# Low-profile brushless steering servo for 1:10 drift cars

## Who needs it and why
Indoor tracks rent out radio-controlled drift cars all day. Drivers hold the steering hard against barriers, and track staff do the repairs. The tracks need a fast, flat steering servo that survives this use.

## Performance at 7.4 V
- 1.67 N m at stall and 0.5 N m lasting
- 60° in 0.045 s without load (1,333°/s)
- At least 60° of steering each way
- At most 1° of free play at the horn
- Carries the steering link's 83 N pull at the shaft's tip together with the stall torque
- Takes no damage when held against a barrier at full signal

## What it fits
- Chassis opening of 41 x 21.5 mm, with a lead relief 9 mm wide and 6 mm deep at the output end
- M3 screws in rubber bushes, which need 4.5 mm holes on 49 x 9.5 mm
- Output axis 9.95 mm from the middle of the hole pattern
- Standard horn: 25-tooth spline, 5.9 mm across, M3 screw
- Receiver supply of 4.8 to 8.4 V; three-pole plug at 2.54 mm pitch; pulse or serial signal on one wire
- The car's linkage has a spring saver that takes crash knocks

## Limits
- Height, shaft included: 33 mm
- Depth below the mounting face: 18 mm
- Mass: 65 g

## Environment and service
- 0 to 40 °C, with dust and splashes but no immersion
- Staff can change worn gears with hand tools

## Volume and maker
- 2,000 a year
- The maker is a small precision firm with milling, turning, gear cutting, sheet work and printing. Its suppliers offer moulding, casting, sintering, heat treatment, coatings and electronics.

# The design

## What the steering asks of the drive

At stall the output gives 1.67 N m. On a 20 mm horn that is 83 N, which also pulls the shaft sideways at its tip. The no-load speed of 1,333°/s is 222 rpm.

A motor small enough for this case gives about a hundredth of a newton metre and turns at up to nearly 40,000 rpm, so the ratio is about 170:1. The hard part is to fit that ratio, the motor, a sensor and the electronics into a 41 x 21.5 mm opening and 33 mm of height.

## Folding the drive into a flat case

| Choice | Taken | Alternative at the brief's limits | Why it loses |
|---|---|---|---|
| Motor | Flat, upright, stator 16.6 x 4.6 mm | Slender, 12 x 20 mm | 33 mm less 3.8 of spline, 13.8 of gears and roof, and 2.9 of cover and board leaves 12.5 mm. Upright it is too tall; lying down it needs an angle drive. |
| Stages | Four | Three | With a last stage of 3.3:1, the other two need 7.2:1 each. That is 72 teeth on a 10-tooth pinion, or 21.6 mm at module 0.3, wider than the opening. |
| Axes | Three, shared | Five in a row | The outer axes would be 36.9 mm apart. With half a motor and half an output wheel that makes 54 mm. |
| Motor housing | Stator bonded into the case | Motor in its own 0.5 mm can | The can would be 17.6 mm across, and the opening inside the case's lip is 17.1 mm. |

The motor and gear 2 share one axis. Gear 1 turns freely on the arbor of gear 3. The output has the third axis, 19.45 mm from the motor's, which leaves room beside the motor for a 9 mm position sensor under the output.

## Four stages, 172:1

| Stage | Teeth | Module | Face |
|---|---|---|---|
| Motor to gear 1 | 10:48 | 0.3 | 1.0 mm |
| Gear 1 to gear 2 | 14:44 | 0.3 | 1.4 mm |
| Gear 2 to gear 3 | 13:45 | 0.3 | 2.0 mm |
| Gear 3 to output | 10:33 | 0.5 | 3.6 mm |

The last mesh carries 1.67 N m / 8.25 mm = 202 N, hence its coarser teeth and wider face. Its wheel is 17.1 mm across in an 18.5 mm room. Pinions have a profile shift of +0.4 and wheels -0.4, which keeps the centre distances and nearly clears the 10-tooth pinions of undercut.

I estimate flank pressures at stall of 850, 1,130, 1,730 and 1,810 MPa from first stage to last. Quenched and tempered bar stands about 1,300 MPa, so the first two stages stay as the bar is sold and the last two are hardened. The hardness that 1,810 MPa needs must still be set.

| At the motor | Needed, with 76% train efficiency | Available |
|---|---|---|
| Stall | 1.67 / (172.3 x 0.76) = 12.8 mN m | 14.5 mN m at the 8.2 A that the board allows |
| Lasting | 0.5 / (172.3 x 0.76) = 3.8 mN m | 5 mN m |
| Speed | 222 x 172.3 = 38,300 rpm | 39,000 rpm |

## An output shaft that takes the link's pull

Wheel, shaft and spline are one piece in two ball bearings.

- **Upper, 6 x 12 x 3 mm:** (202 x 6.45 + 83 x 18.85) / 12.35 = 232 N, or 235 N with the teeth's separating force. Its static rating is about 295 N.
- **Lower, 5 x 9 x 2.5 mm:** 145 N with the pull reversed, against about 170 N. A 6 mm bearing with a 6.8 mm shoulder would not do: 3.4 + 7.38 mm for the tip of wheel 1 exceeds the 10.75 mm between the axes.

A 2 mm hardened pin in the wheel meets a cup in the middle case at 90° each way. At stall it takes 1.67 N m / 5.7 mm = 293 N. The contact is 1.9 mm high and 1.5 mm wide, which gives 103 MPa on the aluminium. But the pin then puts 293 x 8.95 / 12.35 = 212 N on the lower bearing, or 266 N with the teeth's forces, beyond its 170 N. Before release that bearing must become a stronger one or a bronze bush.

The sensor is a potentiometer keyed into the shaft's end by a split blade. A magnetic chip would not wear, but on the main board it would sit 7 mm below the shaft, so it would need a board of its own.

## Keeping each shaft's two seats in line

Each gear shaft has one seat in the middle case and one in the top case. The middle case's upper lip locates the top case with 0.03 mm of play a side, and its flats are held closely to the output's bearing seat.

Gears 2 and 3 run in pressed bronze bushes. A bush's 2.00 mm bore closes by up to 0.015 mm as it goes in, so the journals are ground to 1.975 mm and keep 0.010 mm of play.

## Heat and a blocked wheel

The lasting torque takes 3.8 / 1.77 = 2.1 A. In 0.3 ohm that is 1.3 W cold and about 2 W warm. The bond carries this heat into the aluminium.

Stall takes 7.2 A, or 16 W, which the motor can't bear for long. A thermistor between the coils therefore lowers the limit on each current pulse from 9 A cold to 2.9 A at 120 °C. A blocked servo stays powered but loses torque.

## Materials and processes at 2,000 a year

| Piece | Material | Process and what it asks of the shape |
|---|---|---|
| Three case pieces | Aluminium 6061-T6 | Milled from two sides, anodised with masked seats; rounded pocket corners |
| Output gear | Stainless 420 | Turned, spline broached, hobbed, hardened, ground; a run-out groove under the spline |
| Pinions 2 and 3 | 42CrMo4 | Turned, hobbed, hardened, ground; journals in one with the teeth |
| Wheel 3 | 42CrMo4 | Turned, broached, hobbed, hardened |
| Other gears | 42CrMo4 | Turned and hobbed, wheels 1 and 2 also broached; left tempered |
| Pin bushes | Phosphor bronze | Turned and reamed |
| Motor shaft | Stainless 420 | Cut from wire, hardened, ground |
| Motor end cap | Aluminium 6061-T6 | Milled |
| Grommet | NBR | Moulded |
| Insulators, label | PET film | Die-cut |
| Control board | FR4, four layers | Etched and assembled |

Steel cases would weigh about 75 g where aluminium ones weigh 26 g. Plastic would hold the motor's heat in. Die-cast cases would need moulds and would still have their seats milled.

The motor's stator and magnet rotor, ball bearings, shim, potentiometer, stop pin, O-rings, screws and connectors are bought.

## Wires and seals

The three-core lead passes through a grommet squeezed between the cover and the middle case, and is soldered to the board. The sensor's three wires, 31 mm long, end in a plug, so the board can be connected while it lies beside the case. No wire crosses a moving joint.

A 0.5 mm O-ring in a 0.4 mm rebate seals each case joint. Another seals the shaft, squeezed by 0.1 mm.

## Assembly and repair

1. Press the bushes into both cases, bond in the stator, then fit the rotor and end cap from below.
2. Fit the lower output bearing and the sensor.
3. Slide gear 1 under the post that carries gear 2. Add gear 2, the output, and then gear 3, whose arbor passes through gear 1.
4. Lower the top case. Fit the grommet and the board, and solder the motor's nine pins.
5. Close the cover with four M2 x 18 screws, which run through to the top case.

To change any gear but the motor pinion, staff take out those four screws and lift the top case.

## Check against the brief

| Target | Verdict |
|---|---|
| 1.67 N m stall | To be tested; the 8.2 A that the board allows gives 1.90 N m on paper |
| 0.5 N m lasting | To be tested; the case should warm by about 28 K |
| 60° in 0.045 s | To be tested; only 2% of speed in hand, less the drag of train and seal, which is still to be worked out |
| 60° each way | Met: stops at 90° |
| Free play of 1° | To be tested; about 0.5°, near 0.8° with the loosest fits |
| 83 N pull with stall torque | To be tested; on paper both bearings stay within their static ratings, but at the stops the lower one doesn't and must be replaced as above |
| Held against a barrier | To be tested; winding estimated at 115 °C |
| Opening and lead relief | Met: 40.5 x 21.1 mm with the label; grommet 7.4 mm wide, 5.1 mm out |
| Mounting holes, output axis, horn | Met: 4.5 mm holes on 49 x 9.5 mm; axis 9.95 mm from their middle; 25 teeth, 5.9 mm across, M3 |
| Supply and signal | Plug met: three poles at 2.54 mm; the rest to be tested with the firmware |
| 33 mm high, 18 mm deep | Met: 30.0 and 16.3 mm |
| 65 g | Met on paper: 53 g; to be weighed |
| 0 to 40 °C, dust, splashes | To be tested |
| Gear change with hand tools | Met for the output gear and gears 1 to 3; missed for the motor pinion, which needs a soldering iron |
| 2,000 a year | Processes suit it, but neither the maker nor its suppliers list grinding, so a grinding shop must be found; not costed |

These weak spots stay open:

- A burnt stator takes the middle case with it. The buyer has yet to say whether the two may be one spare part.
- The potentiometer's track wears. Its life in all-day rental isn't shown, and must be worked out from its maker's cycle rating.
- The stops have no buffer and the train no clutch, so the firmware must keep off the stops and the car's saver must take the knocks. That firmware isn't in the model yet, and the force of a full-speed blow on the stops needs a sum.

I don't accept that the motor pinion lies behind nine soldered pins: before release these must plug into the board, so that staff can fit a spare rotor and pinion with hand tools. Whether sockets low enough for the 1.2 mm under the board can be had, and bear the 9 A pulses, has to be tested first. The model still has soldered pins and no sockets.

design.py (build123d, millimetres) builds the pieces and their assembly, and ends with product, the parts list, where each made piece names the folder of its shop programs. Its other words: bodies: what moves as one, the first standing still; joins: how the copies of a body hold; joints: a tree, each at 0 in the pose drawn; stops: copies that meet at the end of a range; couples: gears, screws, belts and cables; cables: drawn only; order: each copy with the way it comes from, and how far; show: about six seconds of the product at work; stands: false if it is held, hung or bolted down; mounted: what a wall, door or bench holds; yearly: how many are made in a year; spec: the ratings, loads, sizes and flows of such a product; drives: what moves each axis; tolerances: datums, sizes and fits that matter, by piece. Part 1 of 2:

FILE: design.py
"""Low-profile brushless steering servo: a milled three-piece case, four spur stages (172:1)
a Hall-commutated motor, a potentiometer on the output and one control board."""
import math

from build123d import *


# ---------------------------------------------------------------- case, outside
CASE_L, CASE_W, CASE_H = 40.5, 21.0, 26.2
CORNER_R = 1.2
LOWER_JOINT, UPPER_JOINT = 4.2, 13.2
SEAM_CHAMFER, BOTTOM_CHAMFER = 0.15, 0.4
SIDE_TOP, SHOULDER_Z, END_STEP_Z, END_STEP_X = 24.0, 24.6, 24.1, 19.2
FACET_ANGLE = 30  # the four corner facets
FACET_X, FACET_Y = 15.3, 4.3  # where a facet meets the top of the side and of the end
ROOF_Z, ROOF_R, ROOF_X, EAVE_CHAMFER, TAIL_SLOPE = 25.9, 9.8, 9.5, 0.3, 2  # round about ROOF_X, and falling from there
NOSE_X, NOSE_SLOPE_X, NOSE_CORNER_X, NOSE_SLOPE = -19.1, -12.5, -13.2, 10
BOSS_R, BOSS_FOOT_R, BOSS_SLOPE = 4.4, 8.2, 10
TAB_SPAN, TAB_W, TAB_Z, TAB_T = 54.4, 18.0, 16.3, 2.3
TAB_R, TAB_BLEND_R = 0.8, 2.0
MOUNT_X, MOUNT_Y, MOUNT_D, MOUNT_SLOT = 49.0, 9.5, 4.5, 3.2  # standard servo mount, for M3 screws in rubber bushes
SCREW_INSET = 2.2
SCREW_X, SCREW_Y = CASE_L / 2 - SCREW_INSET, CASE_W / 2 - SCREW_INSET
RECESS_R, RECESS_DEPTH = 2.5, 1.2
SCREW_D, SCREW_PITCH, SCREW_L, SCREW_HEAD_D, SCREW_HEAD_H = 2.0, 0.4, 18.0, 3.9, 1.1
SCREW_HOLE, SCREW_TAP_DEPTH, SCREW_DRILL_DEPTH = 2.2, 6.7, 7.6
LABEL_L, LABEL_H, LABEL_R, LABEL_T, LABEL_X, LABEL_Z = 10.0, 7.0, 1.0, 0.1, 10.0, 8.2

# ---------------------------------------------------------------- gear train, each gear as (module, teeth, profile shift, tooth thinning)
MOTOR_PINION, WHEEL_1 = (0.3, 10, 0.4, 0.01), (0.3, 48, -0.4, 0.04)
PINION_1, WHEEL_2 = (0.3, 14, 0.4, 0.01), (0.3, 44, -0.4, 0.03)
PINION_2, WHEEL_3 = (0.3, 13, 0.4, 0.01), (0.3, 45, -0.4, 0.01)
PINION_3, OUTPUT_WHEEL = (0.5, 10, 0.4, 0.01), (0.5, 33, -0.4, 0.01)  # with the journals' play, the output has about 0.5 degrees of free play
PRESSURE_ANGLE = 20
WHEEL_1_W, WHEEL_2_W, WHEEL_3_W, OUTPUT_W = 1.0, 1.4, 2.0, 3.6
GEAR_GAP, END_PLAY = 0.3, 0.15
BUSH_BORE, GEAR_1_BORE, JOURNAL_PLAY = 2.0, 2.5, 0.01  # gears 2 and 3 run in a bush at each end, and gear 1 on the arbor of gear 3
BUSH_CLOSURE = 0.015  # a bush's bore closes by up to this as it is pressed in; the journals are ground that much smaller, and keep their play
GEAR_1_PLAY = 0.025  # as made: the first pinion's bore closes as it is pressed into its wheel
JOURNAL_L, JOURNAL_TIP, JOURNAL_FILLET, COLLAR_D, COLLAR_T = 2.1, 0.3, 0.2, 3.3, 0.3  # the collars are the thrust faces
BUSH_D, BUSH_PRESS, BUSH_L, BUSH_FLANGE_D, BUSH_FLANGE_T, BUSH_SEAT_DEPTH = 3.0, 0.02, 1.5, 3.8, 0.3, 2.05
STUB_PRESS = 0.02  # a pinion's stub teeth are this much larger and thicker than their seat in the wheel
HUB_D, HUB_HOLLOW_D = 8.0, 6.6  # the raised hub of wheel 2


def pitch_d(gear):
    return gear[0] * gear[1]


def tip_d(gear):
    return gear[0] * (gear[1] + 2 + 2 * gear[2])


def root_d(gear):
    return gear[0] * (gear[1] - 2.5 + 2 * gear[2])


OUTPUT_X = CASE_L / 2 - 10.3
MIDDLE_X = OUTPUT_X - (pitch_d(PINION_3) + pitch_d(OUTPUT_WHEEL)) / 2
FAR_X = MIDDLE_X - (pitch_d(PINION_2) + pitch_d(WHEEL_3)) / 2  # the motor stands on this axis too
NEST_Z, DECK_Z, POST_Z = 12.4, 13.1, 16.8
WHEEL_1_Z = NEST_Z + BUSH_FLANGE_T
WHEEL_2_Z = WHEEL_1_Z + WHEEL_1_W + GEAR_GAP
PINION_1_L = WHEEL_1_W + GEAR_GAP + WHEEL_2_W
PINION_3_Z = WHEEL_1_Z + PINION_1_L + COLLAR_T
OUTPUT_Z = PINION_3_Z + 0.1
WHEEL_3_Z = OUTPUT_Z + OUTPUT_W + GEAR_GAP
GEARS_TOP = WHEEL_3_Z + WHEEL_3_W
PINION_2_Z = POST_Z + BUSH_FLANGE_T + COLLAR_T
HUB_TOP = WHEEL_3_Z - GEAR_GAP
WHEEL_2_L = HUB_TOP - WHEEL_2_Z
CEILING_Z = GEARS_TOP + COLLAR_T + END_PLAY + BUSH_FLANGE_T

# ---------------------------------------------------------------- output shaft
SPLINE_TEETH, SPLINE_D, SPLINE_ROOT_D, SPLINE_GAP_ANGLE = 25, 5.9, 5.4, 90  # the standard 25T servo spline, with V flanks
SPLINE_Z, SPLINE_TOP, SPLINE_CHAMFER = CASE_H, 30.0, 0.4
RUN_OUT_D, RUN_OUT_W = 5.3, 0.4  # the groove that the spline's broach runs out in, inside the case
SEAL_LEAD_ANGLE, SEAL_LEAD_L = 20, 0.35  # the O-ring's lead-in below that groove, deeper than its squeeze of 0.1 (ISO 3601-2)
SEAL_LEAD_BLEND_R, SEAL_LEAD_EDGE_R = 0.2, 0.1  # it is rounded into the journal and into the groove
HORN_THREAD, HORN_PITCH, HORN_TAP_DEPTH, HORN_DRILL_DEPTH = 3.0, 0.5, 5.5, 7.0  # M3 horn screw
UPPER_BEARING, LOWER_BEARING = (6.0, 12.0, 3.0), (5.0, 9.0, 2.5)  # MR126 and MR95, pushed into H7 seats and onto h5 journals
UPPER_BEARING_Z = GEARS_TOP + GEAR_GAP
LOWER_BEARING_Z = NEST_Z - LOWER_BEARING[2]
UPPER_SHOULDER_D, LOWER_SHOULDER_D, SHOULDER_FILLET = 6.8, 5.8, 0.5
SHIM_BORE, SHIM_T, SHAFT_END_PLAY = 10.0, 0.1, 0.1  # the shim over the upper bearing is picked to give this end play
UPPER_SEAT_TOP = UPPER_BEARING_Z + UPPER_BEARING[2] + SHAFT_END_PLAY + SHIM_T
KEY_SLOT_L, KEY_SLOT_W, KEY_SLOT_DEPTH = 3.4, 1.6, 2.4  # takes the sensor's blade
STOP_PIN_D, STOP_PIN_L, STOP_PIN_PRESS, STOP_R = 2.0, 6.0, 0.01, 5.7  # takes the stall torque, 293 N
STOP_PIN_Z = OUTPUT_Z + OUTPUT_W - STOP_PIN_L
TRAVEL = 90  # degrees each way

# ---------------------------------------------------------------- case, inside
ROOM_L, ROOM_W, ROOM_CUT, ROOM_R = 38.0, 18.5, 5.5, 2.8  # the eight-sided room that passes inside the screws
LIP_T, LIP_H, LIP_PLAY, REGISTER_BAND, LEAD_IN = 0.7, 1.2, 0.03, 0.016, 0.2
UPPER_LIP_TOP = OUTPUT_Z - GEAR_GAP
SEAL_CORD, SEAL_W, SEAL_DEPTH = 0.5, 0.65, 0.4
FLOOR_Z, POCKET_R = 0.8, 1.6
VAULT_Z, VAULT_X, VAULT_INSET, BUSH_BOSS_D = 23.7, 2.4, 0.8, 5.6  # lightens the top case, round the bushes
SHAFT_SEAL_D, SHAFT_SEAL_DEPTH, SHAFT_HOLE = 6.8, 0.45, 6.2
NEST_D, BEARING_WAY_D = tip_d(WHEEL_1) + 2 * GEAR_GAP, LOWER_BEARING[1] + 2 * LEAD_IN  # the nest centres gear 1 until its arbor goes in
POST_D, PINION_ROOM_D, WINDOW_H = 6.0, 4.4, 2.0  # wheel 1 reaches into the post
STOP_FACE_X, STOP_NOSE_X, STOP_HEEL_X, STOP_Y, STOP_CUP_D = 9.3, 7.4, 4.5, 4.7, 2.1  # the two blocks that the stop pin meets
STOP_CUP_X = OUTPUT_X + (STOP_CUP_D - STOP_PIN_D) / 2
SENSOR_Z, SENSOR_ROOM_X, SENSOR_PILOT_D, SENSOR_SCREW_R = 9.1, 0.4, 7.0, 6.3
DECK_HOLLOW_X, DECK_HOLLOW_Z, BEARING_BOSS_D, DECK_RIB_W = 12.2, 11.5, 10.6, 4.0  # lightens the middle case, round the lower bearing
SMALL_SCREW_D, SMALL_SCREW_PITCH, SMALL_SCREW_L = 1.6, 0.35, 4.0  # of the sensor and the motor's end cap

# ---------------------------------------------------------------- motor, which is built into the middle case
STATOR_D, GLUE_GAP, STACK_Z, STACK_L = 16.6, 0.04, 5.4, 4.6
STATOR_BORE, YOKE_T, TOOTH_W, SHOE_T, SLOTS, SLOT_MOUTH = 8.4, 1.1, 2.0, 0.5, 6, 1.2
STATOR_KEY_D, STATOR_KEYWAY_D, STATOR_KEY_ANGLE = 1.5, 1.55, 30  # a half-round key clocks the terminals to the board's holes
COIL_T, COIL_FROM, COIL_TO, HALL_BOARD_D, HALL_BOARD_T = 1.15, 4.7, 6.7, 14.0, 0.3
STACK_TOP = STACK_Z + STACK_L
COIL_ROOM_D, COIL_ROOM_TOP, BUSH_WALL = 14.8, STACK_TOP + COIL_T + 0.3, 0.5
REAR_BEARING, FRONT_BEARING, FRONT_BOSS_D = (1.5, 4.0, 1.2), (1.5, 5.0, 1.7), 7.0  # 681X and 691X
REAR_BEARING_Z, FRONT_BEARING_Z = 3.6, 10.4
CAP_Z, CAP_RECESS_Z, CAP_PLAY, SPIGOT_PLAY, CAP_CORNER_R, CAP_BOSS_D, CAP_LIP_D = 3.1, 3.8, 0.1, 0.02, 1.0, 5.6, 3.5
CAP_TOP = REAR_BEARING_Z + REAR_BEARING[2]
CAP_SCREW_X, CAP_SCREW_Y, CAP_SCREW_HEAD_D, CAP_SCREW_HOLE, CAP_SCREW_SINK, CAP_TAP_DEPTH, CAP_DRILL_DEPTH = -1.5, 6.5, 2.8, 1.8, 0.1, 3.6, 4.3
ROTOR_D, ROTOR_Z, ROTOR_L, ROTOR_HUB_D = 8.0, 5.0, 5.1, 2.1
MOTOR_SHAFT_D, MOTOR_PINION_Z, MOTOR_PINION_L, MOTOR_PINION_PRESS = 1.5, 12.2, 1.8, 0.02
MOTOR_SHAFT_L = MOTOR_PINION_Z + MOTOR_PINION_L - REAR_BEARING_Z
TERMINAL_R, TERMINAL_D, TERMINAL_Z, TERMINAL_HOLE, INSULATOR_HOLE = 5.2, 0.6, 1.7, 1.7, 0.8
PHASE_ANGLES, SENSE_ANGLES = (-40, 0, 40), (105, 130, 155, 180, 205, 230)

# ---------------------------------------------------------------- sensor, board and lead
SENSOR_D, SENSOR_H, SENSOR_EAR_D, SENSOR_EAR_T, SENSOR_PILOT_H = 9.0, 4.0, 3.6, 1.0, 0.5
SENSOR_SHAFT_D, SENSOR_TAG_PITCH, SENSOR_TAG_OUT, SENSOR_TAG_DROP = 2.5, 1.6, 5.4, 2.4
SENSOR_WIRE_D, WIRE_PITCH, WIRE_LOOP_X, WIRE_LOOP_Y, WIRE_LOOP_R, WIRE_LOOP_Z = 0.4, 0.5, 15.5, 6.7, 2.75, 5.8  # its wires' service loop
SOCKET_X, SOCKET_PITCH, SOCKET_W, SOCKET_H, SOCKET_BACK, SOCKET_FRONT = 5.0, 0.8, 4.6, 1.75, -1.1, 1.3  # JST SUR, 3 poles, side entry
SENSOR_PLUG_W, SENSOR_PLUG_T, SENSOR_PLUG_Y, SENSOR_PLUG_L = 3.0, 1.2, -0.6, 3.0
BLADE_GAP, BLADE_SLIT = 0.2, 0.8  # of the sensor's shaft
BLADE_SPREAD = 0.04  # its blade is this much thicker than the slot at the tip, and thinner at the root
BOARD_Z, BOARD_T, BOARD_PLAY, BOARD_NOTCH_X, BOARD_NOTCH_W = 2.1, 0.8, 0.15, 13.4, 8.0
TERMINAL_DRILL, LEAD_PAD_X, LEAD_PAD_PITCH = 0.8, 11.2, 2.1
INSULATOR_T, INSULATOR_PLAY = 0.1, 0.3
LEAD_Z, CORE_D = 2.4, 1.2
NOTCH_W, NOTCH_Z = 6.0, 0.9  # the cover's notch for the grommet
GROMMET_SQUEEZE, CORE_GRIP, LEAD_WEB = 0.2, 0.2, 0.6  # its neck is larger than the notch on each side, and its bore smaller than the cores
GROMMET_L, GROMMET_ROOT, GROMMET_TIP = 5.1, (6.0, 3.2), (5.4, 2.7)
FLANGE_T, FLANGE_W, FLANGE_H, FLANGE_R, INNER_FLANGE_X = 0.6, 7.4, 4.0, 1.0, 17.2
FLANGE_EDGE_R, GROMMET_EDGE_R = 0.35, 0.2
PLUG_L, PLUG_W, PLUG_T, PLUG_PITCH = 14.2, 7.8, 2.6, 2.54  # J-type servo plug
LEAD_LOOP_X, LEAD_LOOP_R, PLUG_X, PLUG_Y = 64.0, 9.0, 50.0, 6.5

BOTTOM = (Align.CENTER, Align.CENTER, Align.MIN)
SCREW_SPOTS = [(sx * SCREW_X, sy * SCREW_Y) for sx in (-1, 1) for sy in (-1, 1)]
SENSOR_SCREW_SPOTS = [(OUTPUT_X + side * SENSOR_SCREW_R, 0) for side in (-1, 1)]
CAP_SCREW_SPOTS = [(CAP_SCREW_X, side * CAP_SCREW_Y) for side in (-1, 1)]


def tan(degrees):
    return math.tan(math.radians(degrees))


def polar(radius, degrees):
    return radius * math.cos(math.radians(degrees)), radius * math.sin(math.radians(degrees))


TERMINAL_SPOTS = [(FAR_X + x, y) for x, y in (polar(TERMINAL_R, angle) for angle in PHASE_ANGLES + SENSE_ANGLES)]
STATOR_KEY_X, STATOR_KEY_Y = polar(STATOR_D / 2, STATOR_KEY_ANGLE)


def level(z):
    return Plane.XY.offset(z)


def rod(x, y, d, z0, z1):
    """A round bar from z0 up to z1: a boss, or a hole when it is subtracted."""
    return Solid.make_cylinder(d / 2, z1 - z0, Plane((x, y, z0)))


def lead_in(x, y, d, z, way, size=LEAD_IN):
    """The chamfer at a hole's mouth, on a face that looks up (way 1) or down (-1)."""
    return Solid.make_cone(d / 2 + size, d / 2, size, Plane((x, y, z), z_dir=(0, 0, -way)))


def half_section(points):
    """A turned piece's half section, from (diameter, z) corners."""
    with BuildSketch(Plane.XZ) as section:
        with BuildLine():
            Polyline([(d / 2, z) for d, z in points], close=True)
        make_face()
    return section.sketch


def rim(builder, end=-1):
    """The outer edges of the highest (or, with end 0, the lowest) face."""
    return builder.faces().filter_by(Plane.XY).sort_by(Axis.Z)[end].outer_wire().edges()


# ================================================================ outlines
def case_outline():
    with BuildSketch() as outline:
        RectangleRounded(CASE_L, CASE_W, CORNER_R)
    return outline.sketch


def room_outline(grow=0.0):
    with BuildSketch() as outline:
        Rectangle(ROOM_L + 2 * grow, ROOM_W + 2 * grow)
        chamfer(outline.vertices(), ROOM_CUT + grow * (2 - math.sqrt(2)))
        fillet(outline.vertices(), ROOM_R + grow)
    return outline.sketch


def tab_outline():
    """Both tabs, whose sides blend into the case's corners."""
    corner = Vector(CASE_L / 2 - CORNER_R, CASE_W / 2 - CORNER_R)
    rise, reach = TAB_W / 2 + TAB_BLEND_R - corner.Y, CORNER_R + TAB_BLEND_R - 0.02
    blend = corner + Vector(math.sqrt(reach**2 - rise**2), rise)
    root = blend + (corner - blend) * (TAB_BLEND_R / reach)
    tip, side = TAB_SPAN / 2, TAB_W / 2
    with BuildSketch() as outline:
        with BuildLine():
            RadiusArc(root, (blend.X, side), -TAB_BLEND_R)
            Line((blend.X, side), (tip - TAB_R, side))
            RadiusArc((tip - TAB_R, side), (tip, side - TAB_R), TAB_R)
            Polyline((tip, side - TAB_R), (tip, 0), (corner.X, 0), corner, root)
        make_face()
        with Locations((MOUNT_X / 2, MOUNT_Y / 2)):
            Circle(MOUNT_D / 2, mode=Mode.SUBTRACT)
            Rectangle(MOUNT_D, MOUNT_SLOT, align=(Align.MIN, Align.CENTER), mode=Mode.SUBTRACT)
        fillet(outline.vertices().group_by(Axis.X)[-1].sort_by(Axis.Y)[1:3], TAB_R)  # the slot's mouth
        mirror(about=Plane.XZ)
        mirror(about=Plane.YZ)
    return outline.sketch


def roof_outline():
    with BuildSketch() as outline:
        with Locations((ROOF_X, 0)):
            Circle(ROOF_R)
            Rectangle(ROOF_X - NOSE_X, 2 * ROOF_R, align=(Align.MAX, Align.CENTER))
    return outline.sketch


def vault_outline():
    """A hollow in the gear room's ceiling, round the boss of both upper bushes."""
    with BuildSketch() as outline:
        add(room_outline(-VAULT_INSET))
        split(bisect_by=Plane.YZ.offset(VAULT_X), keep=Keep.BOTTOM)
        with Locations(((FAR_X + OUTPUT_X) / 2, 0)):
            SlotCenterToCenter(OUTPUT_X - FAR_X, BUSH_BOSS_D, mode=Mode.SUBTRACT)
        fillet(outline.vertices().group_by(Axis.X)[-1], POCKET_R)
    return outline.sketch


def deck_outline():
    """The gear deck inside the upper lip. A block stands out from each side, and its cup stops the output's pin."""
    side = ROOM_W / 2 - LIP_T
    with BuildSketch() as outline:
        add(room_outline(-LIP_T))
        split(bisect_by=Plane.XZ, keep=Keep.BOTTOM)
        Polygon((STOP_NOSE_X, STOP_Y), (STOP_FACE_X, STOP_Y), (STOP_FACE_X, side), (STOP_HEEL_X, side), align=None, mode=Mode.SUBTRACT)
        fillet(outline.vertices().group_by(Axis.Y)[-1].sort_by(Axis.X)[1:3], POCKET_R)
        with Locations((STOP_CUP_X, STOP_R)):
            Circle(STOP_CUP_D / 2)
        mirror(about=Plane.XZ)
    return outline.sketch


def sensor_room_outline():
    """The pocket beside the motor, which the sensor, its wires and the board's tall parts stand in."""
    with BuildSketch() as outline:
        add(room_outline(-LIP_T))
        split(bisect_by=Plane.YZ.offset(SENSOR_ROOM_X), keep=Keep.TOP)
        fillet(outline.vertices().group_by(Axis.X)[0], POCKET_R)
    return outline.sketch


def deck_hollow_outline():
    """Two hollows under the deck, on either side of the lower bearing's boss and of the rib that takes a screw of the sensor."""
    with BuildSketch() as outline:
        with Locations((SENSOR_ROOM_X, DECK_RIB_W / 2)):
            Rectangle(DECK_HOLLOW_X - SENSOR_ROOM_X, (ROOM_W - DECK_RIB_W) / 2 - LIP_T, align=(Align.MIN, Align.MIN))
        with Locations((OUTPUT_X, 0)):
            Circle(BEARING_BOSS_D / 2, mode=Mode.SUBTRACT)
        fillet(outline.vertices(), POCKET_R)
        mirror(about=Plane.XZ)
    return outline.sketch


def coil_room_outline():
    """Room for the coils' upper ends; it leaves a wall round the deck's bush."""
    with BuildSketch() as outline:
        with Locations((FAR_X, 0)):
            Circle(COIL_ROOM_D / 2)
        with Locations((MIDDLE_X, 0)):
            Circle(BUSH_D / 2 + BUSH_WALL, mode=Mode.SUBTRACT)
        fillet(outline.vertices().group_by(Axis.X)[-1], POCKET_R)
    return outline.sketch


def cap_outline():
    """The motor's end cap lies inside the lower lip, as far as the sensor's room."""
    with BuildSketch() as outline:
        add(room_outline(-LIP_T - CAP_PLAY))
        split(bisect_by=Plane.YZ.offset(SENSOR_ROOM_X), keep=Keep.BOTTOM)
        fillet(outline.vertices().group_by(Axis.X)[-1], CAP_CORNER_R)
    return outline.sketch


def recess_outline():
    """The four corner recesses for the screw heads."""
    with BuildSketch() as outline:
        with GridLocations(2 * (SCREW_X + RECESS_R), 2 * (SCREW_Y + RECESS_R), 2, 2):
            RectangleRounded(4 * RECESS_R, 4 * RECESS_R, RECESS_R)
    return outline.sketch


def board_outline():
    with BuildSketch() as outline:
        add(room_outline(-BOARD_PLAY))
        with Locations((BOARD_NOTCH_X, 0)):
            RectangleRounded(CASE_W, BOARD_NOTCH_W, 1.0, align=(Align.MIN, Align.CENTER), mode=Mode.SUBTRACT)
        split(bisect_by=Plane.YZ.offset(INNER_FLANGE_X - 0.4), keep=Keep.BOTTOM)
    return outline.sketch


def half_tooth(gear, radius):
    """Half the angle that an involute tooth fills at this radius."""
    module, _, shift, thinning = gear
    involute = lambda a: math.tan(a) - a
    base = pitch_d(gear) / 2 * math.cos(math.radians(PRESSURE_ANGLE))
    thickness = module * (math.pi / 2 + 2 * shift * tan(PRESSURE_ANGLE)) - thinning
    return math.degrees(thickness / pitch_d(gear) + involute(math.radians(PRESSURE_ANGLE)) - involute(math.acos(min(1, base / radius))))


def gear_outline(gear, outside=None, inside=None, thinner=0.0):
    """Involute teeth with rounded roots, the first one on +x; outside and inside cut them short."""
    tip, root, step = (outside or tip_d(gear)) / 2, (inside or root_d(gear)) / 2, 360 / gear[1]
    foot = root if inside else root + 0.36 * gear[0]
    flank = [(r, half_tooth(gear, r) - math.degrees(thinner / 2 / r)) for r in (foot, 0.55 * foot + 0.45 * tip, tip)]
    foot_angle, tip_angle = flank[0][1], flank[-1][1]
    arcs = [[(r, side * a) for r, a in flank] for side in (-1, 1)]
    arcs += [[(tip, -tip_angle), (tip, 0), (tip, tip_angle)], [(foot, foot_angle), (root, step / 2), (foot, step - foot_angle)]]
    face = Face(Wire([Edge.make_three_point_arc(*[polar(r, k * step + a) for r, a in arc]) for k in range(gear[1]) for arc in arcs]))
    return face if face.normal_at().Z > 0 else -face


def spline_outline():
    """Tooth and gap are equally wide at half depth."""
    middle, depth = (SPLINE_D + SPLINE_ROOT_D) / 4, (SPLINE_D - SPLINE_ROOT_D) / 2
    half_gap = lambda out: math.pi * middle / SPLINE_TEETH / 2 + out * tan(SPLINE_GAP_ANGLE / 2)
    root, beyond = -depth / 2, 0.7 * depth
    with BuildSketch() as outline:
        Circle(SPLINE_D / 2)
        with PolarLocations(middle, SPLINE_TEETH, 180 / SPLINE_TEETH):
            Polygon((root, -half_gap(root)), (beyond, -half_gap(beyond)), (beyond, half_gap(beyond)), (root, half_gap(root)), align=None, mode=Mode.SUBTRACT)
    return outline.sketch


def stub_d(pinion):
    """A pinion's teeth are turned down to this where they sit in its wheel."""
    return round(pitch_d(pinion) + 0.7 * pinion[0], 1)


def stub_pilot_d(pinion):
    """The drilled hole that the wheel's seat is broached from."""
    return round(root_d(pinion) + 0.7 * pinion[0], 1)


def stub_seat_outline(pinion):
    return gear_outline(pinion, stub_d(pinion) - STUB_PRESS, stub_pilot_d(pinion), STUB_PRESS)


# ================================================================ case
def facet_plane(sx, sy):
    """The sloping face that cuts off one top corner."""
    out = Vector(sx * (CASE_W / 2 - FACET_Y), sy * (CASE_L / 2 - FACET_X)).normalized()
    return Plane((sx * FACET_X, sy * CASE_W / 2, SIDE_TOP), x_dir=(out.Y, -out.X, 0), z_dir=out * tan(FACET_ANGLE) + Vector(0, 0, 1))


def shoulder_plane(sy):
    return Plane((0, sy * CASE_W / 2, SIDE_TOP), x_dir=(1, 0, 0), z_dir=(0, sy, 1))


def nose_plane(sy):
    """The 45 degree face that narrows the roof toward the far end."""
    return Plane((NOSE_CORNER_X, sy * ROOF_R, SHOULDER_Z), z_dir=(-1, sy, math.sqrt(2)))


def roof():
    """The raised roof over the gears: level in the middle, falling toward both ends, with a shallow cone round the output."""
    with BuildPart() as part:
        extrude(level(SHOULDER_Z) * roof_outline(), ROOF_Z - SHOULDER_Z)
        tail = Plane((ROOF_X, 0, ROOF_Z), x_dir=(0, -1, 0), z_dir=(tan(TAIL_SLOPE), 0, 1))
        with Locations(tail):
            Box(CASE_L, CASE_L, 2, align=BOTTOM, mode=Mode.SUBTRACT)
        eave = half_section([(2 * (ROOF_R - EAVE_CHAMFER - 1), 1), (2 * (ROOF_R + 0.1), 1), (2 * (ROOF_R + 0.1), -EAVE_CHAMFER - 0.1)])
        revolve(tail * eave, Axis(tail.origin, tail.z_dir), 180, mode=Mode.SUBTRACT)
        for turn in (-90, 90):  # the chamfered eave runs on along both sides
            extrude(Location(tail.origin, (0, 0, turn)) * eave, CASE_L, dir=(-1, 0, 0), mode=Mode.SUBTRACT)
        with Locations(Plane((NOSE_SLOPE_X, 0, ROOF_Z), x_dir=(0, 1, 0), z_dir=(-tan(NOSE_SLOPE), 0, 1)), nose_plane(-1), nose_plane(1)):
            Box(CASE_L, CASE_L, 8, align=BOTTOM, mode=Mode.SUBTRACT)
        foot_z = CASE_H - (BOSS_FOOT_R - BOSS_R) * tan(BOSS_SLOPE)
        cone = half_section([(0, foot_z), (2 * BOSS_FOOT_R, foot_z), (2 * BOSS_R, CASE_H), (0, CASE_H)])
        revolve(Pos(OUTPUT_X, 0) * cone, Axis((OUTPUT_X, 0, 0), (0, 0, 1)))
    return part.part


def make_top_case():
    with BuildPart() as case:
        extrude(level(UPPER_JOINT) * case_outline(), SHOULDER_Z - UPPER_JOINT)
        chamfer(rim(case, 0), SEAM_CHAMFER)
        with Locations([shoulder_plane(sy) for sy in (-1, 1)]):
            Box(2 * CASE_L, 4, 2, align=BOTTOM, mode=Mode.SUBTRACT)
        with Locations([facet_plane(sx, sy) for sx in (-1, 1) for sy in (-1, 1)]):
            Box(CASE_W, 9, 3, align=BOTTOM, mode=Mode.SUBTRACT)
        extrude(level(TAB_Z) * tab_outline(), TAB_T, dir=(0, 0, 1))
        add(roof())
        with BuildSketch(Plane.XZ):  # a step at each end
            with Locations((END_STEP_X, END_STEP_Z)):
                Rectangle(3, 3, align=(Align.MIN, Align.MIN))
            Polygon((NOSE_X, END_STEP_Z), (NOSE_X + 3, END_STEP_Z + 3), (NOSE_X - 3, END_STEP_Z + 3), (NOSE_X - 3, END_STEP_Z), align=None)
        extrude(amount=CASE_W, both=True, mode=Mode.SUBTRACT)
        # the seal's rebate, the gear room and its vault
        extrude(level(UPPER_JOINT) * room_outline(SEAL_W), SEAL_DEPTH, mode=Mode.SUBTRACT)
        extrude(level(UPPER_JOINT) * room_outline(), CEILING_Z - UPPER_JOINT, mode=Mode.SUBTRACT)
        extrude(level(CEILING_Z) * vault_outline(), VAULT_Z - CEILING_Z, dir=(0, 0, 1), mode=Mode.SUBTRACT)
        # the bearing's seat, the O-ring's seat, the shaft's hole and the bushes' seats
        for d, top in ((UPPER_BEARING[1], UPPER_SEAT_TOP), (SHAFT_SEAL_D, UPPER_SEAT_TOP + SHAFT_SEAL_DEPTH), (SHAFT_HOLE, CASE_H)):
            add(rod(OUTPUT_X, 0, d, CEILING_Z, top), mode=Mode.SUBTRACT)
        add(lead_in(OUTPUT_X, 0, UPPER_BEARING[1], CEILING_Z, -1), mode=Mode.SUBTRACT)
        for x in (MIDDLE_X, FAR_X):
            add([rod(x, 0, BUSH_D, CEILING_Z, CEILING_Z + BUSH_SEAT_DEPTH), lead_in(x, 0, BUSH_D, CEILING_Z, -1, LEAD_IN / 2)], mode=Mode.SUBTRACT)
        for x, y in SCREW_SPOTS:
            add([rod(x, y, SCREW_D, UPPER_JOINT, UPPER_JOINT + SCREW_TAP_DEPTH), rod(x, y, SCREW_D - SCREW_PITCH, UPPER_JOINT, UPPER_JOINT + SCREW_DRILL_DEPTH)], mode=Mode.SUBTRACT)
    return case.part


def make_middle_case():
    with BuildPart() as case:
        extrude(level(LOWER_JOINT) * case_outline(), UPPER_JOINT - LOWER_JOINT)
        chamfer(rim(case) + rim(case, 0), SEAM_CHAMFER)
        # a lip on each side locates the top case and the cover, and carries a seal ring
        extrude(level(LOWER_JOINT - LIP_H) * room_outline(-LIP_PLAY), UPPER_LIP_TOP - LOWER_JOINT + LIP_H)
        chamfer(rim(case) + rim(case, 0), LEAD_IN)
        extrude(level(DECK_Z) * deck_outline(), UPPER_LIP_TOP - DECK_Z, dir=(0, 0, 1), mode=Mode.SUBTRACT)
        extrude(level(LOWER_JOINT) * room_outline(-LIP_T), -LIP_H, mode=Mode.SUBTRACT)
        with Locations((ROOM_L / 2, 0, LOWER_JOINT - SEAL_DEPTH)):  # over the grommet's neck
            Box(4 * LIP_T, NOTCH_W, LIP_H, align=(Align.CENTER, Align.CENTER, Align.MAX), mode=Mode.SUBTRACT)
        # the post of gear 2, which bridges the motor pinion; the nest of gear 1; and the seats of both lower bushes
        add(rod(FAR_X, 0, POST_D, DECK_Z, POST_Z))
        add(rod(MIDDLE_X, 0, NEST_D, NEST_Z, NEST_Z + WINDOW_H), mode=Mode.SUBTRACT)
        for x, bottom, top in ((MIDDLE_X, NEST_Z - BUSH_SEAT_DEPTH, NEST_Z), (FAR_X, NEST_Z, POST_Z)):
            add([rod(x, 0, BUSH_D, bottom, top), lead_in(x, 0, BUSH_D, top, 1, LEAD_IN / 2)], mode=Mode.SUBTRACT)
        # the stator's seat and keyway, room for its coils, the front bearing's seat, and the end cap's threads
        add([rod(FAR_X, 0, STATOR_D, LOWER_JOINT, STACK_TOP), lead_in(FAR_X, 0, STATOR_D, LOWER_JOINT, -1)], mode=Mode.SUBTRACT)
        add(rod(FAR_X + STATOR_KEY_X, STATOR_KEY_Y, STATOR_KEYWAY_D, LOWER_JOINT, STACK_TOP + LEAD_IN), mode=Mode.SUBTRACT)
        extrude(level(STACK_TOP) * coil_room_outline(), COIL_ROOM_TOP - STACK_TOP, mode=Mode.SUBTRACT)
        add(rod(FAR_X, 0, FRONT_BOSS_D, FRONT_BEARING_Z, COIL_ROOM_TOP))
        for d, top in ((FRONT_BEARING[1], FRONT_BEARING_Z + FRONT_BEARING[2]), (PINION_ROOM_D, NEST_Z + WINDOW_H)):
            add(rod(FAR_X, 0, d, FRONT_BEARING_Z, top), mode=Mode.SUBTRACT)
        add(lead_in(FAR_X, 0, FRONT_BEARING[1], FRONT_BEARING_Z, -1), mode=Mode.SUBTRACT)
        for d, depth in ((SMALL_SCREW_D, CAP_TAP_DEPTH), (SMALL_SCREW_D - SMALL_SCREW_PITCH, CAP_DRILL_DEPTH)):
            add([rod(x, y, d, LOWER_JOINT, LOWER_JOINT + depth) for x, y in CAP_SCREW_SPOTS], mode=Mode.SUBTRACT)
        # the sensor under the deck, and the lower bearing in it
        extrude(level(LOWER_JOINT) * sensor_room_outline(), SENSOR_Z - LOWER_JOINT, mode=Mode.SUBTRACT)
        extrude(level(SENSOR_Z) * deck_hollow_outline(), DECK_HOLLOW_Z - SENSOR_Z, dir=(0, 0, 1), mode=Mode.SUBTRACT)
        for d, bottom in ((BEARING_WAY_D, NEST_Z), (LOWER_BEARING[1], LOWER_BEARING_Z), (SENSOR_PILOT_D, SENSOR_Z)):
            add(rod(OUTPUT_X, 0, d, bottom, DECK_Z), mode=Mode.SUBTRACT)
        add(lead_in(OUTPUT_X, 0, LOWER_BEARING[1], NEST_Z, 1), mode=Mode.SUBTRACT)
        add([rod(x, y, SMALL_SCREW_D, SENSOR_Z, DECK_Z) for x, y in SENSOR_SCREW_SPOTS], mode=Mode.SUBTRACT)
        add([rod(x, y, SCREW_HOLE, LOWER_JOINT, UPPER_JOINT) for x, y in SCREW_SPOTS], mode=Mode.SUBTRACT)
    return case.part


def make_bottom_cover():
    with BuildPart() as cover:
        extrude(case_outline(), LOWER_JOINT)
        chamfer(rim(cover), SEAM_CHAMFER)
        chamfer(rim(cover, 0), BOTTOM_CHAMFER)
        extrude(recess_outline(), RECESS_DEPTH, mode=Mode.SUBTRACT)
        # the seal's rebate, the board's ledge and the floor
        for grow, z in ((SEAL_W, LOWER_JOINT - SEAL_DEPTH), (0, BOARD_Z), (-LIP_T, FLOOR_Z)):
            extrude(level(z) * room_outline(grow), LOWER_JOINT, mode=Mode.SUBTRACT)
        with Locations((CASE_L / 2, 0, NOTCH_Z)):  # for the grommet
            Box(CASE_L - ROOM_L + 4 * LIP_T, NOTCH_W, LOWER_JOINT, align=BOTTOM, mode=Mode.SUBTRACT)
        add([rod(x, y, SCREW_HOLE, 0, LOWER_JOINT) for x, y in SCREW_SPOTS], mode=Mode.SUBTRACT)
    return cover.part


def bush_profile():
    """Its outside, from the thrust face to the end that enters the seat."""
    seat, end = BUSH_D + BUSH_PRESS, BUSH_FLANGE_T + BUSH_L
    return [(BUSH_FLANGE_D, 0), (BUSH_FLANGE_D, BUSH_FLANGE_T), (seat, BUSH_FLANGE_T), (seat, end - LEAD_IN), (seat - 2 * LEAD_IN, end)]


def make_pin_bush():
    """Carries one journal of a gear, and its flange the thrust; drawn as it is reamed, before it is pressed in"""
    end = bush_profile()[-1][1]
    with BuildPart() as bush:
        revolve(half_section(bush_profile() + [(BUSH_BORE, end), (BUSH_BORE, LEAD_IN), (BUSH_BORE + 2 * LEAD_IN, 0)]), Axis.Z)
    return bush.part


def lead_bore_outline():
    """Grips the three cores, and fills the furrows between them."""
    with BuildSketch() as outline:
        with GridLocations(CORE_D, 0, 3, 1):
            Circle((CORE_D - CORE_GRIP) / 2)
        Rectangle(2 * CORE_D, LEAD_WEB)
    return outline.sketch


def make_grommet():
    """As moulded: the screws squeeze its neck between the cover and the middle case."""
    end, neck_z, neck_w = CASE_L / 2, NOTCH_Z - GROMMET_SQUEEZE, NOTCH_W + 2 * GROMMET_SQUEEZE
    with BuildPart() as grommet:
        with BuildSketch(level(NOTCH_Z)):  # the inner flange lies against the end wall
            add(room_outline(-LIP_T))
            with Locations((INNER_FLANGE_X, 0)):
                Rectangle(CASE_L, FLANGE_W, align=(Align.MIN, Align.CENTER), mode=Mode.INTERSECT)
        extrude(amount=LOWER_JOINT - SEAL_DEPTH - NOTCH_Z)
        # the neck: under the middle case's lip, under the seal ring, and under the joint face
        for x0, x1, top in ((-LIP_T, 0, GROMMET_SQUEEZE - SEAL_DEPTH), (0, SEAL_W, -SEAL_DEPTH), (SEAL_W, end - ROOM_L / 2, GROMMET_SQUEEZE)):
            with Locations((ROOM_L / 2 + x0, 0, neck_z)):
                Box(x1 - x0, neck_w, LOWER_JOINT + top - neck_z, align=(Align.MIN, Align.CENTER, Align.MIN))
        across = lambda x: Plane((x, 0, LEAD_Z), x_dir=(0, 1, 0), z_dir=(1, 0, 0))
        with BuildSketch(across(end)):
            RectangleRounded(FLANGE_W, FLANGE_H, FLANGE_R)
        extrude(amount=FLANGE_T)
        fillet(grommet.edges().group_by(Axis.X)[-1], FLANGE_EDGE_R)
        for x, size in ((end + FLANGE_T, GROMMET_ROOT), (end + GROMMET_L, GROMMET_TIP)):
            with BuildSketch(across(x)):
                RectangleRounded(*size, 0.6)
        loft(ruled=True)
        fillet(grommet.edges().group_by(Axis.X)[-1], GROMMET_EDGE_R)
        with BuildSketch(across(INNER_FLANGE_X)):
            add(lead_bore_outline())
        extrude(amount=end + GROMMET_L - INNER_FLANGE_X, mode=Mode.SUBTRACT)
    return grommet.part


def make_insulating_sheet():
    """Keeps the board's underside from the cover"""
    with BuildPart() as sheet:
        extrude(room_outline(-LIP_T - INSULATOR_PLAY), INSULATOR_T)
    return sheet.part


def make_label():
    """The blank for the bus identity code."""
    with BuildPart() as label:
        with BuildSketch():
            RectangleRounded(LABEL_L, LABEL_H, LABEL_R)
        extrude(amount=LABEL_T)
    return label.part


def make_control_board():
    """The bare board, with holes for the motor's terminal pins"""
    with BuildPart() as board:
        extrude(board_outline(), BOARD_T)
        add([rod(x, y, TERMINAL_DRILL, 0, BOARD_T) for x, y in TERMINAL_SPOTS], mode=Mode.SUBTRACT)
    return board.part


# ================================================================ gears
def output_profile():
    """The output shaft's turned outline below and above its wheel, as (diameter, z) from the lower end up."""
    upper, lower, wheel_top, groove = UPPER_BEARING[0], LOWER_BEARING[0], OUTPUT_Z + OUTPUT_W, SPLINE_Z - RUN_OUT_W
    below = [(lower - 2 * LEAD_IN, LOWER_BEARING_Z), (lower, LOWER_BEARING_Z + LEAD_IN), (lower, NEST_Z), (LOWER_SHOULDER_D, NEST_Z), (LOWER_SHOULDER_D, OUTPUT_Z)]
    above = [(UPPER_SHOULDER_D, wheel_top), (UPPER_SHOULDER_D, UPPER_BEARING_Z), (upper, UPPER_BEARING_Z), (upper, groove - SEAL_LEAD_L)]
    above += [(upper - 2 * SEAL_LEAD_L * tan(SEAL_LEAD_ANGLE), groove)]
    return below, above


def output_section():
    """The shaft's half section up to the run-out groove, with both edges of the O-ring's lead-in rounded."""
    below, above = output_profile()
    with BuildSketch(Plane.XZ) as section:
        with BuildLine():
            Polyline([(d / 2, z) for d, z in [(0, LOWER_BEARING_Z), *below, *above, (0, SPLINE_Z - RUN_OUT_W)]], close=True)
        make_face()
        for (d, z), radius in zip(above[-2:], (SEAL_LEAD_BLEND_R, SEAL_LEAD_EDGE_R)):
            fillet(section.vertices().sort_by_distance((d / 2, z))[0], radius)
    return section.sketch


def make_output_gear():
    """Wheel, shaft and spline in one; z is the case's."""
    with BuildPart() as gear:
        extrude(level(SPLINE_Z) * spline_outline(), SPLINE_TOP - SPLINE_Z)
        corner = [(SPLINE_D - 2 * SPLINE_CHAMFER, SPLINE_TOP), (SPLINE_D + 2 * SPLINE_CHAMFER, SPLINE_TOP), (SPLINE_D + 2 * SPLINE_CHAMFER, SPLINE_TOP - 2 * SPLINE_CHAMFER)]
        revolve(half_section(corner), Axis.Z, mode=Mode.SUBTRACT)
        revolve(output_section(), Axis.Z)
        add(rod(0, 0, RUN_OUT_D, SPLINE_Z - RUN_OUT_W, SPLINE_Z))
        extrude(level(OUTPUT_Z) * gear_outline(OUTPUT_WHEEL), OUTPUT_W)
        fillet([gear.edges().filter_by_position(Axis.Z, z, z).sort_by(SortBy.LENGTH)[-1] for z in (OUTPUT_Z, OUTPUT_Z + OUTPUT_W)], SHOULDER_FILLET)
        add([rod(0, 0, HORN_THREAD, SPLINE_TOP - HORN_TAP_DEPTH, SPLINE_TOP), rod(0, 0, HORN_THREAD - HORN_PITCH, SPLINE_TOP - HORN_DRILL_DEPTH, SPLINE_TOP)], mode=Mode.SUBTRACT)
        add(rod(STOP_R, 0, STOP_PIN_D - STOP_PIN_PRESS, OUTPUT_Z, OUTPUT_Z + OUTPUT_W), mode=Mode.SUBTRACT)
        with BuildSketch(level(LOWER_BEARING_Z)):
            SlotOverall(KEY_SLOT_L, KEY_SLOT_W)
        extrude(amount=KEY_SLOT_DEPTH, mode=Mode.SUBTRACT)
    return gear.part


def pinion_teeth(gear, bottom, top, stub_z, stub_l):
    """A pinion's teeth run on as stubs into its wheel"""
    with BuildPart() as part:
        extrude(level(bottom) * gear_outline(gear), top - bottom)
        with BuildSketch(level(stub_z)):
            Circle(tip_d(gear))
            Circle(stub_d(gear) / 2, mode=Mode.SUBTRACT)
        extrude(amount=stub_l, mode=Mode.SUBTRACT)
    return part.part


def journal(z, way):
    """A thrust collar on the teeth's face at z and the journal beyond it, upward (way 1) or downward, as (diameter, z) corners."""
    d, end = BUSH_BORE - BUSH_CLOSURE - JOURNAL_PLAY, COLLAR_T + JOURNAL_L
    return [(across, z + way * out) for across, out in ((COLLAR_D, 0), (COLLAR_D, COLLAR_T), (d, COLLAR_T), (d, end - JOURNAL_TIP), (d - 2 * JOURNAL_TIP, end))]


def long_journal():
    """The lower end of the third pinion, which passes through gear 1 before it enters its bush."""
    collar, in_bush, d = journal(PINION_3_Z, -1)[:2], journal(WHEEL_1_Z + COLLAR_T, -1)[2:], GEAR_1_BORE - GEAR_1_PLAY
    return collar + [(d, PINION_3_Z - COLLAR_T), (d, WHEEL_1_Z + (d - in_bush[0][0]) / 2)] + in_bush


def arbor(teeth, below, above):
    """A pinion in one with its journals; z is the case's"""
    with BuildPart() as part:
        revolve(half_section([(0, below[-1][1]), *below[::-1], *above, (0, above[-1][1])]), Axis.Z)
        fillet([part.edges().filter_by_position(Axis.Z, z, z).sort_by(SortBy.LENGTH)[0] for _, z in (below[1], above[1])], JOURNAL_FILLET)
        add(teeth)
    return part.part


def wheel(gear, width, on_pinion):
    """A flat wheel, broached to fit its pinion's stubs"""
    with BuildPart() as part:
        extrude(gear_outline(gear), width)
        extrude(stub_seat_outline(on_pinion), width, mode=Mode.SUBTRACT)
    return part.part

def make_pinion_1():
    with BuildPart() as part:
        add(pinion_teeth(PINION_1, 0, PINION_1_L, 0, WHEEL_1_W))
        add([rod(0, 0, GEAR_1_BORE, 0, PINION_1_L), lead_in(0, 0, GEAR_1_BORE, PINION_1_L, 1)], mode=Mode.SUBTRACT)
    return part.part


def make_pinion_2():
    return arbor(pinion_teeth(PINION_2, PINION_2_Z, GEARS_TOP, PINION_2_Z, HUB_TOP - PINION_2_Z), journal(PINION_2_Z, -1), journal(GEARS_TOP, 1))


def make_pinion_3():
    return arbor(pinion_teeth(PINION_3, PINION_3_Z, GEARS_TOP, WHEEL_3_Z, WHEEL_3_W), long_journal(), journal(GEARS_TOP, 1))


def make_wheel_1():
    return wheel(WHEEL_1, WHEEL_1_W, PINION_1)


def make_wheel_2():
    """Its hollow hub covers the post and lifts pinion 2 to the level of wheel 3"""
    with BuildPart() as part:
        extrude(gear_outline(WHEEL_2), WHEEL_2_W)
        add(rod(0, 0, HUB_D, 0, WHEEL_2_L))
        chamfer(rim(part), LEAD_IN)
        add(rod(0, 0, HUB_HOLLOW_D, 0, PINION_2_Z - WHEEL_2_Z), mode=Mode.SUBTRACT)
        extrude(stub_seat_outline(PINION_2), WHEEL_2_L, mode=Mode.SUBTRACT)
    return part.part


def make_wheel_3():
    return wheel(WHEEL_3, WHEEL_3_W, PINION_3)


# ================================================================ motor
def make_motor_pinion():
    with BuildPart() as part:
        extrude(gear_outline(MOTOR_PINION), MOTOR_PINION_L)
        add(rod(0, 0, MOTOR_SHAFT_D - MOTOR_PINION_PRESS, 0, MOTOR_PINION_L), mode=Mode.SUBTRACT)
    return part.part


def motor_shaft_profile():
    end = MOTOR_SHAFT_D - 2 * LEAD_IN
    return [(end, 0), (MOTOR_SHAFT_D, LEAD_IN), (MOTOR_SHAFT_D, MOTOR_SHAFT_L - LEAD_IN), (end, MOTOR_SHAFT_L)]


def make_motor_shaft():
    """Hardened and ground to h5: a stock m6 pin would be too tight in the bearings."""
    with BuildPart() as shaft:
        revolve(half_section([(0, 0), *motor_shaft_profile(), (0, MOTOR_SHAFT_L)]), Axis.Z)
    return shaft.part


def make_motor_end_cap():
    """Its spigot centres the rear bearing in the stator's seat, and two screws clock it; it stands where the case has it."""
    with BuildPart() as cap:
        add(rod(FAR_X, 0, STATOR_D - SPIGOT_PLAY, CAP_Z, CAP_TOP))
        chamfer(rim(cap), LEAD_IN / 2)
        extrude(level(CAP_Z) * cap_outline(), LOWER_JOINT - CAP_Z)
        add(rod(FAR_X, 0, COIL_ROOM_D, CAP_RECESS_Z, CAP_TOP), mode=Mode.SUBTRACT)
        add(rod(FAR_X, 0, CAP_BOSS_D, CAP_RECESS_Z, CAP_TOP))
        add([rod(FAR_X, 0, CAP_LIP_D, CAP_Z, CAP_TOP), rod(FAR_X, 0, REAR_BEARING[1], REAR_BEARING_Z, CAP_TOP), lead_in(FAR_X, 0, REAR_BEARING[1], CAP_TOP, 1, LEAD_IN / 2)], mode=Mode.SUBTRACT)
        add([rod(x, y, TERMINAL_HOLE, CAP_Z, CAP_TOP) for x, y in TERMINAL_SPOTS], mode=Mode.SUBTRACT)
        for x, y in CAP_SCREW_SPOTS:
            add([rod(x, y, CAP_SCREW_HOLE, CAP_Z, CAP_TOP), lead_in(x, y, CAP_SCREW_HOLE, CAP_Z, -1, (CAP_SCREW_HEAD_D - CAP_SCREW_HOLE) / 2 + CAP_SCREW_SINK)], mode=Mode.SUBTRACT)
    return cap.part


def make_motor_insulator():
    """Keeps the end cap and its screws from the board's pads, and centres the terminals in the cap's holes."""
    with BuildPart() as film:
        with BuildSketch():
            add(cap_outline())
            with Locations(TERMINAL_SPOTS):
                Circle(INSULATOR_HOLE / 2, mode=Mode.SUBTRACT)
        extrude(amount=INSULATOR_T)
    return film.part


def make_stator_stack():
    with BuildPart() as stack:
        with BuildSketch(level(STACK_Z)):
            Circle((STATOR_D - GLUE_GAP) / 2)
            with Locations((STATOR_KEY_X, STATOR_KEY_Y)):
                Circle(STATOR_KEY_D / 2)
            Circle(STATOR_D / 2 - YOKE_T, mode=Mode.SUBTRACT)
            Circle(STATOR_BORE / 2 + SHOE_T)
            with PolarLocations(STATOR_BORE / 2, SLOTS, 180 / SLOTS):
                Rectangle((STATOR_D - STATOR_BORE - YOKE_T) / 2, TOOTH_W, align=(Align.MIN, Align.CENTER))
            with PolarLocations(STATOR_BORE / 2, SLOTS):
                Rectangle(3 * SHOE_T, SLOT_MOUTH, mode=Mode.SUBTRACT)
            Circle(STATOR_BORE / 2, mode=Mode.SUBTRACT)
        extrude(amount=STACK_L)
    return stack.part


def make_stator_windings():
    """Six coils, each of 18 turns of 0.315 class F wire, in star."""
    with BuildPart() as windings:
        for k in range(SLOTS):
            with BuildSketch(Plane.YZ.rotated((0, 0, (k + 0.5) * 360 / SLOTS)).offset(COIL_FROM)):
                with Locations((0, STACK_Z + STACK_L / 2)):
                    RectangleRounded(TOOTH_W + 2 * COIL_T, STACK_L + 2 * COIL_T, COIL_T)
                    Rectangle(TOOTH_W, STACK_L, mode=Mode.SUBTRACT)
            extrude(amount=COIL_TO - COIL_FROM)
        with BuildSketch(level(STACK_Z - COIL_T)):  # the links from coil to coil
            Circle(TERMINAL_R + 0.2)
            Circle(TERMINAL_R - 0.2, mode=Mode.SUBTRACT)
        extrude(amount=0.3)
    return windings.part


def make_stator_terminals():
    """The stator's own ring board, with three Hall sensors, a thermistor between two coils, three phase pins and six sensor pins."""
    top = STACK_Z - COIL_T
    with BuildPart() as ring:
        add(rod(0, 0, HALL_BOARD_D, top - HALL_BOARD_T, top))
        add(rod(0, 0, STATOR_BORE, 0, top), mode=Mode.SUBTRACT)
        with Locations((0, 0, top)):
            with PolarLocations(STATOR_BORE / 2 + 0.3, 3, 120, 180):
                Box(0.5, 1.0, COIL_T - 0.1, align=BOTTOM)
            with PolarLocations(TERMINAL_R + 1, 1, 120):
                Box(0.8, 1.6, COIL_T - 0.1, align=BOTTOM)
        add([rod(x - FAR_X, y, TERMINAL_D, TERMINAL_Z, top) for x, y in TERMINAL_SPOTS])
    return ring.part


def make_rotor():
    """A four-pole ring magnet, grade N42SH, on a hub that reaches from one bearing to the other."""
    with BuildPart() as rotor:
        add([rod(0, 0, ROTOR_D, ROTOR_Z, ROTOR_Z + ROTOR_L), rod(0, 0, ROTOR_HUB_D, CAP_TOP, FRONT_BEARING_Z - END_PLAY)])
        add(rod(0, 0, MOTOR_SHAFT_D + GLUE_GAP, CAP_TOP, FRONT_BEARING_Z), mode=Mode.SUBTRACT)
    return rotor.part


# ================================================================ bought parts
def race(size):
    """How thick a ball bearing's rings are."""
    return (size[1] - size[0]) / 8


def make_outer_ring(size):
    bore, outside, width = size
    ring, seam = outside - 2 * race(size), bore + 2 * race(size) + 0.1
    with BuildPart() as part:
        revolve(half_section([(ring, 0), (outside - 0.2, 0), (outside, 0.1), (outside, width - 0.1), (outside - 0.2, width), (ring, width),
                              (ring, width - 0.1), (seam, width - 0.1), (seam, 0.1), (ring, 0.1)]), Axis.Z)
    return part.part


def make_inner_ring(size):
    bore, _, width = size
    with BuildPart() as part:
        add(rod(0, 0, bore + 2 * race(size), 0, width))
        add(rod(0, 0, bore, 0, width), mode=Mode.SUBTRACT)
    return part.part


def make_pin(d, length):
    with BuildPart() as pin:
        Cylinder(d / 2, length, align=BOTTOM)
        chamfer(pin.edges().filter_by(GeomType.CIRCLE), 0.1 * d)
    return pin.part


def make_shim():
    with BuildPart() as shim:
        Cylinder(UPPER_BEARING[1] / 2 - 0.05, SHIM_T, align=BOTTOM)
        Cylinder(SHIM_BORE / 2, SHIM_T, align=BOTTOM, mode=Mode.SUBTRACT)
    return shim.part


def cross_recess(d, floor, top):
    with BuildPart() as recess:
        for plane in (Plane.XZ, Plane.YZ):
            with BuildSketch(plane):
                Polygon((-0.2 * d, floor), (0.2 * d, floor), (0.55 * d, top), (-0.55 * d, top), align=None)
            extrude(amount=0.11 * d, both=True)
    return recess.part


def make_screw(d, length, head_d, head_h):
    """A pan head with a cross recess, bearing on z = 0."""
    with BuildPart() as screw:
        Cylinder(head_d / 2, head_h, align=BOTTOM)
        fillet(rim(screw), 0.65 * head_h)
        add(rod(0, 0, d, -length, 0))
        chamfer(rim(screw, 0), 0.12 * d)
        add(cross_recess(d, 0.1, head_h), mode=Mode.SUBTRACT)
    return screw.part


def make_cap_screw():
    """A countersunk head with a cross recess, whose top is z = 0"""
    with BuildPart() as screw:
        add([rod(0, 0, SMALL_SCREW_D, -SMALL_SCREW_L, 0), lead_in(0, 0, SMALL_SCREW_D, 0, 1, (CAP_SCREW_HEAD_D - SMALL_SCREW_D) / 2)])
        chamfer(rim(screw, 0), LEAD_IN)
        add(cross_recess(SMALL_SCREW_D, -0.8, 0), mode=Mode.SUBTRACT)
    return screw.part


def make_case_seal():
    """An O-ring, stretched round the lip"""
    with BuildPart() as seal:
        path = room_outline(SEAL_W / 2).wire()
        with BuildSketch(Plane(path @ 0, z_dir=path % 0)):
            Circle(SEAL_CORD / 2)
        sweep(path=path)
    return seal.part


def make_shaft_seal():
    with BuildPart() as seal:
        Torus((UPPER_BEARING[0] + SEAL_CORD) / 2, SEAL_CORD / 2)
    return seal.part


def make_potentiometer_body():
    """Its mounting face is z = 0"""
    with BuildPart() as body:
        add([rod(0, 0, SENSOR_D, -SENSOR_H, 0), rod(0, 0, SENSOR_PILOT_D - 0.05, 0, SENSOR_PILOT_H)])
        chamfer(rim(body) + rim(body, 0), LEAD_IN)
        with BuildSketch():
            SlotCenterToCenter(2 * SENSOR_SCREW_R, SENSOR_EAR_D)
            with GridLocations(2 * SENSOR_SCREW_R, 0, 2, 1):
                Circle(SMALL_SCREW_D / 2 + 0.1, mode=Mode.SUBTRACT)
        extrude(amount=-SENSOR_EAR_T)
        with Locations((0, 0, -SENSOR_TAG_DROP)), GridLocations(SENSOR_TAG_PITCH, 0, 3, 1):
            Box(0.8, SENSOR_TAG_OUT, 0.3, align=(Align.CENTER, Align.MAX, Align.CENTER))
        add(rod(0, 0, SENSOR_SHAFT_D + 0.05, 1 - SENSOR_H, SENSOR_PILOT_H), mode=Mode.SUBTRACT)
    return body.part


def make_potentiometer_shaft():
    """Two flats make a blade, whose split tip springs into the output shaft's slot without play"""
    root = LOWER_BEARING_Z - SENSOR_Z - BLADE_GAP
    tip, thin, thick = root + KEY_SLOT_DEPTH, (KEY_SLOT_W - BLADE_SPREAD) / 2, (KEY_SLOT_W + BLADE_SPREAD) / 2
    with BuildPart() as shaft:
        add(rod(0, 0, SENSOR_SHAFT_D, 1 - SENSOR_H, tip))
        with BuildSketch(Plane.YZ):
            Polygon((thin, root), (SENSOR_SHAFT_D, root), (SENSOR_SHAFT_D, tip), (thick - LEAD_IN / 2, tip), (thick, tip - LEAD_IN), align=None)
            mirror(about=Plane.YZ)
            Rectangle(BLADE_SLIT, tip, align=(Align.CENTER, Align.MIN))
        extrude(amount=SENSOR_SHAFT_D, both=True, mode=Mode.SUBTRACT)
    return shaft.part


def make_sensor_plug():
    """A rib along each upper edge keys it; it stands as in its socket, and the wires enter from +y"""
    with BuildPart() as plug:
        with Locations((0, SENSOR_PLUG_Y, SOCKET_H / 2)):
            Box(SENSOR_PLUG_W, SENSOR_PLUG_L, SENSOR_PLUG_T, align=(Align.CENTER, Align.MIN, Align.CENTER))
            Box(SENSOR_PLUG_W + 0.6, SENSOR_PLUG_L, SENSOR_PLUG_T / 2, align=(Align.CENTER, Align.MIN, Align.MIN))
        with BuildSketch(Plane.XZ.offset(-SENSOR_PLUG_Y - SENSOR_PLUG_L)):
            with Locations((0, SOCKET_H / 2)), GridLocations(SOCKET_PITCH, 0, 3, 1):
                Circle(SENSOR_WIRE_D / 2 + 0.05)
        extrude(amount=SENSOR_PLUG_L / 2, mode=Mode.SUBTRACT)
    return plug.part


def make_sensor_socket():
    """Its mouth looks to +y"""
    with BuildPart() as socket:
        with Locations((0, SOCKET_BACK, 0)):
            Box(SOCKET_W, SOCKET_FRONT - SOCKET_BACK, SOCKET_H, align=(Align.CENTER, Align.MIN, Align.MIN))
            with GridLocations(SOCKET_PITCH, 0, 3, 1):  # solder tails
                Box(0.2, 0.6, 0.15, align=BOTTOM)
        add(make_sensor_plug(), mode=Mode.SUBTRACT)
    return socket.part
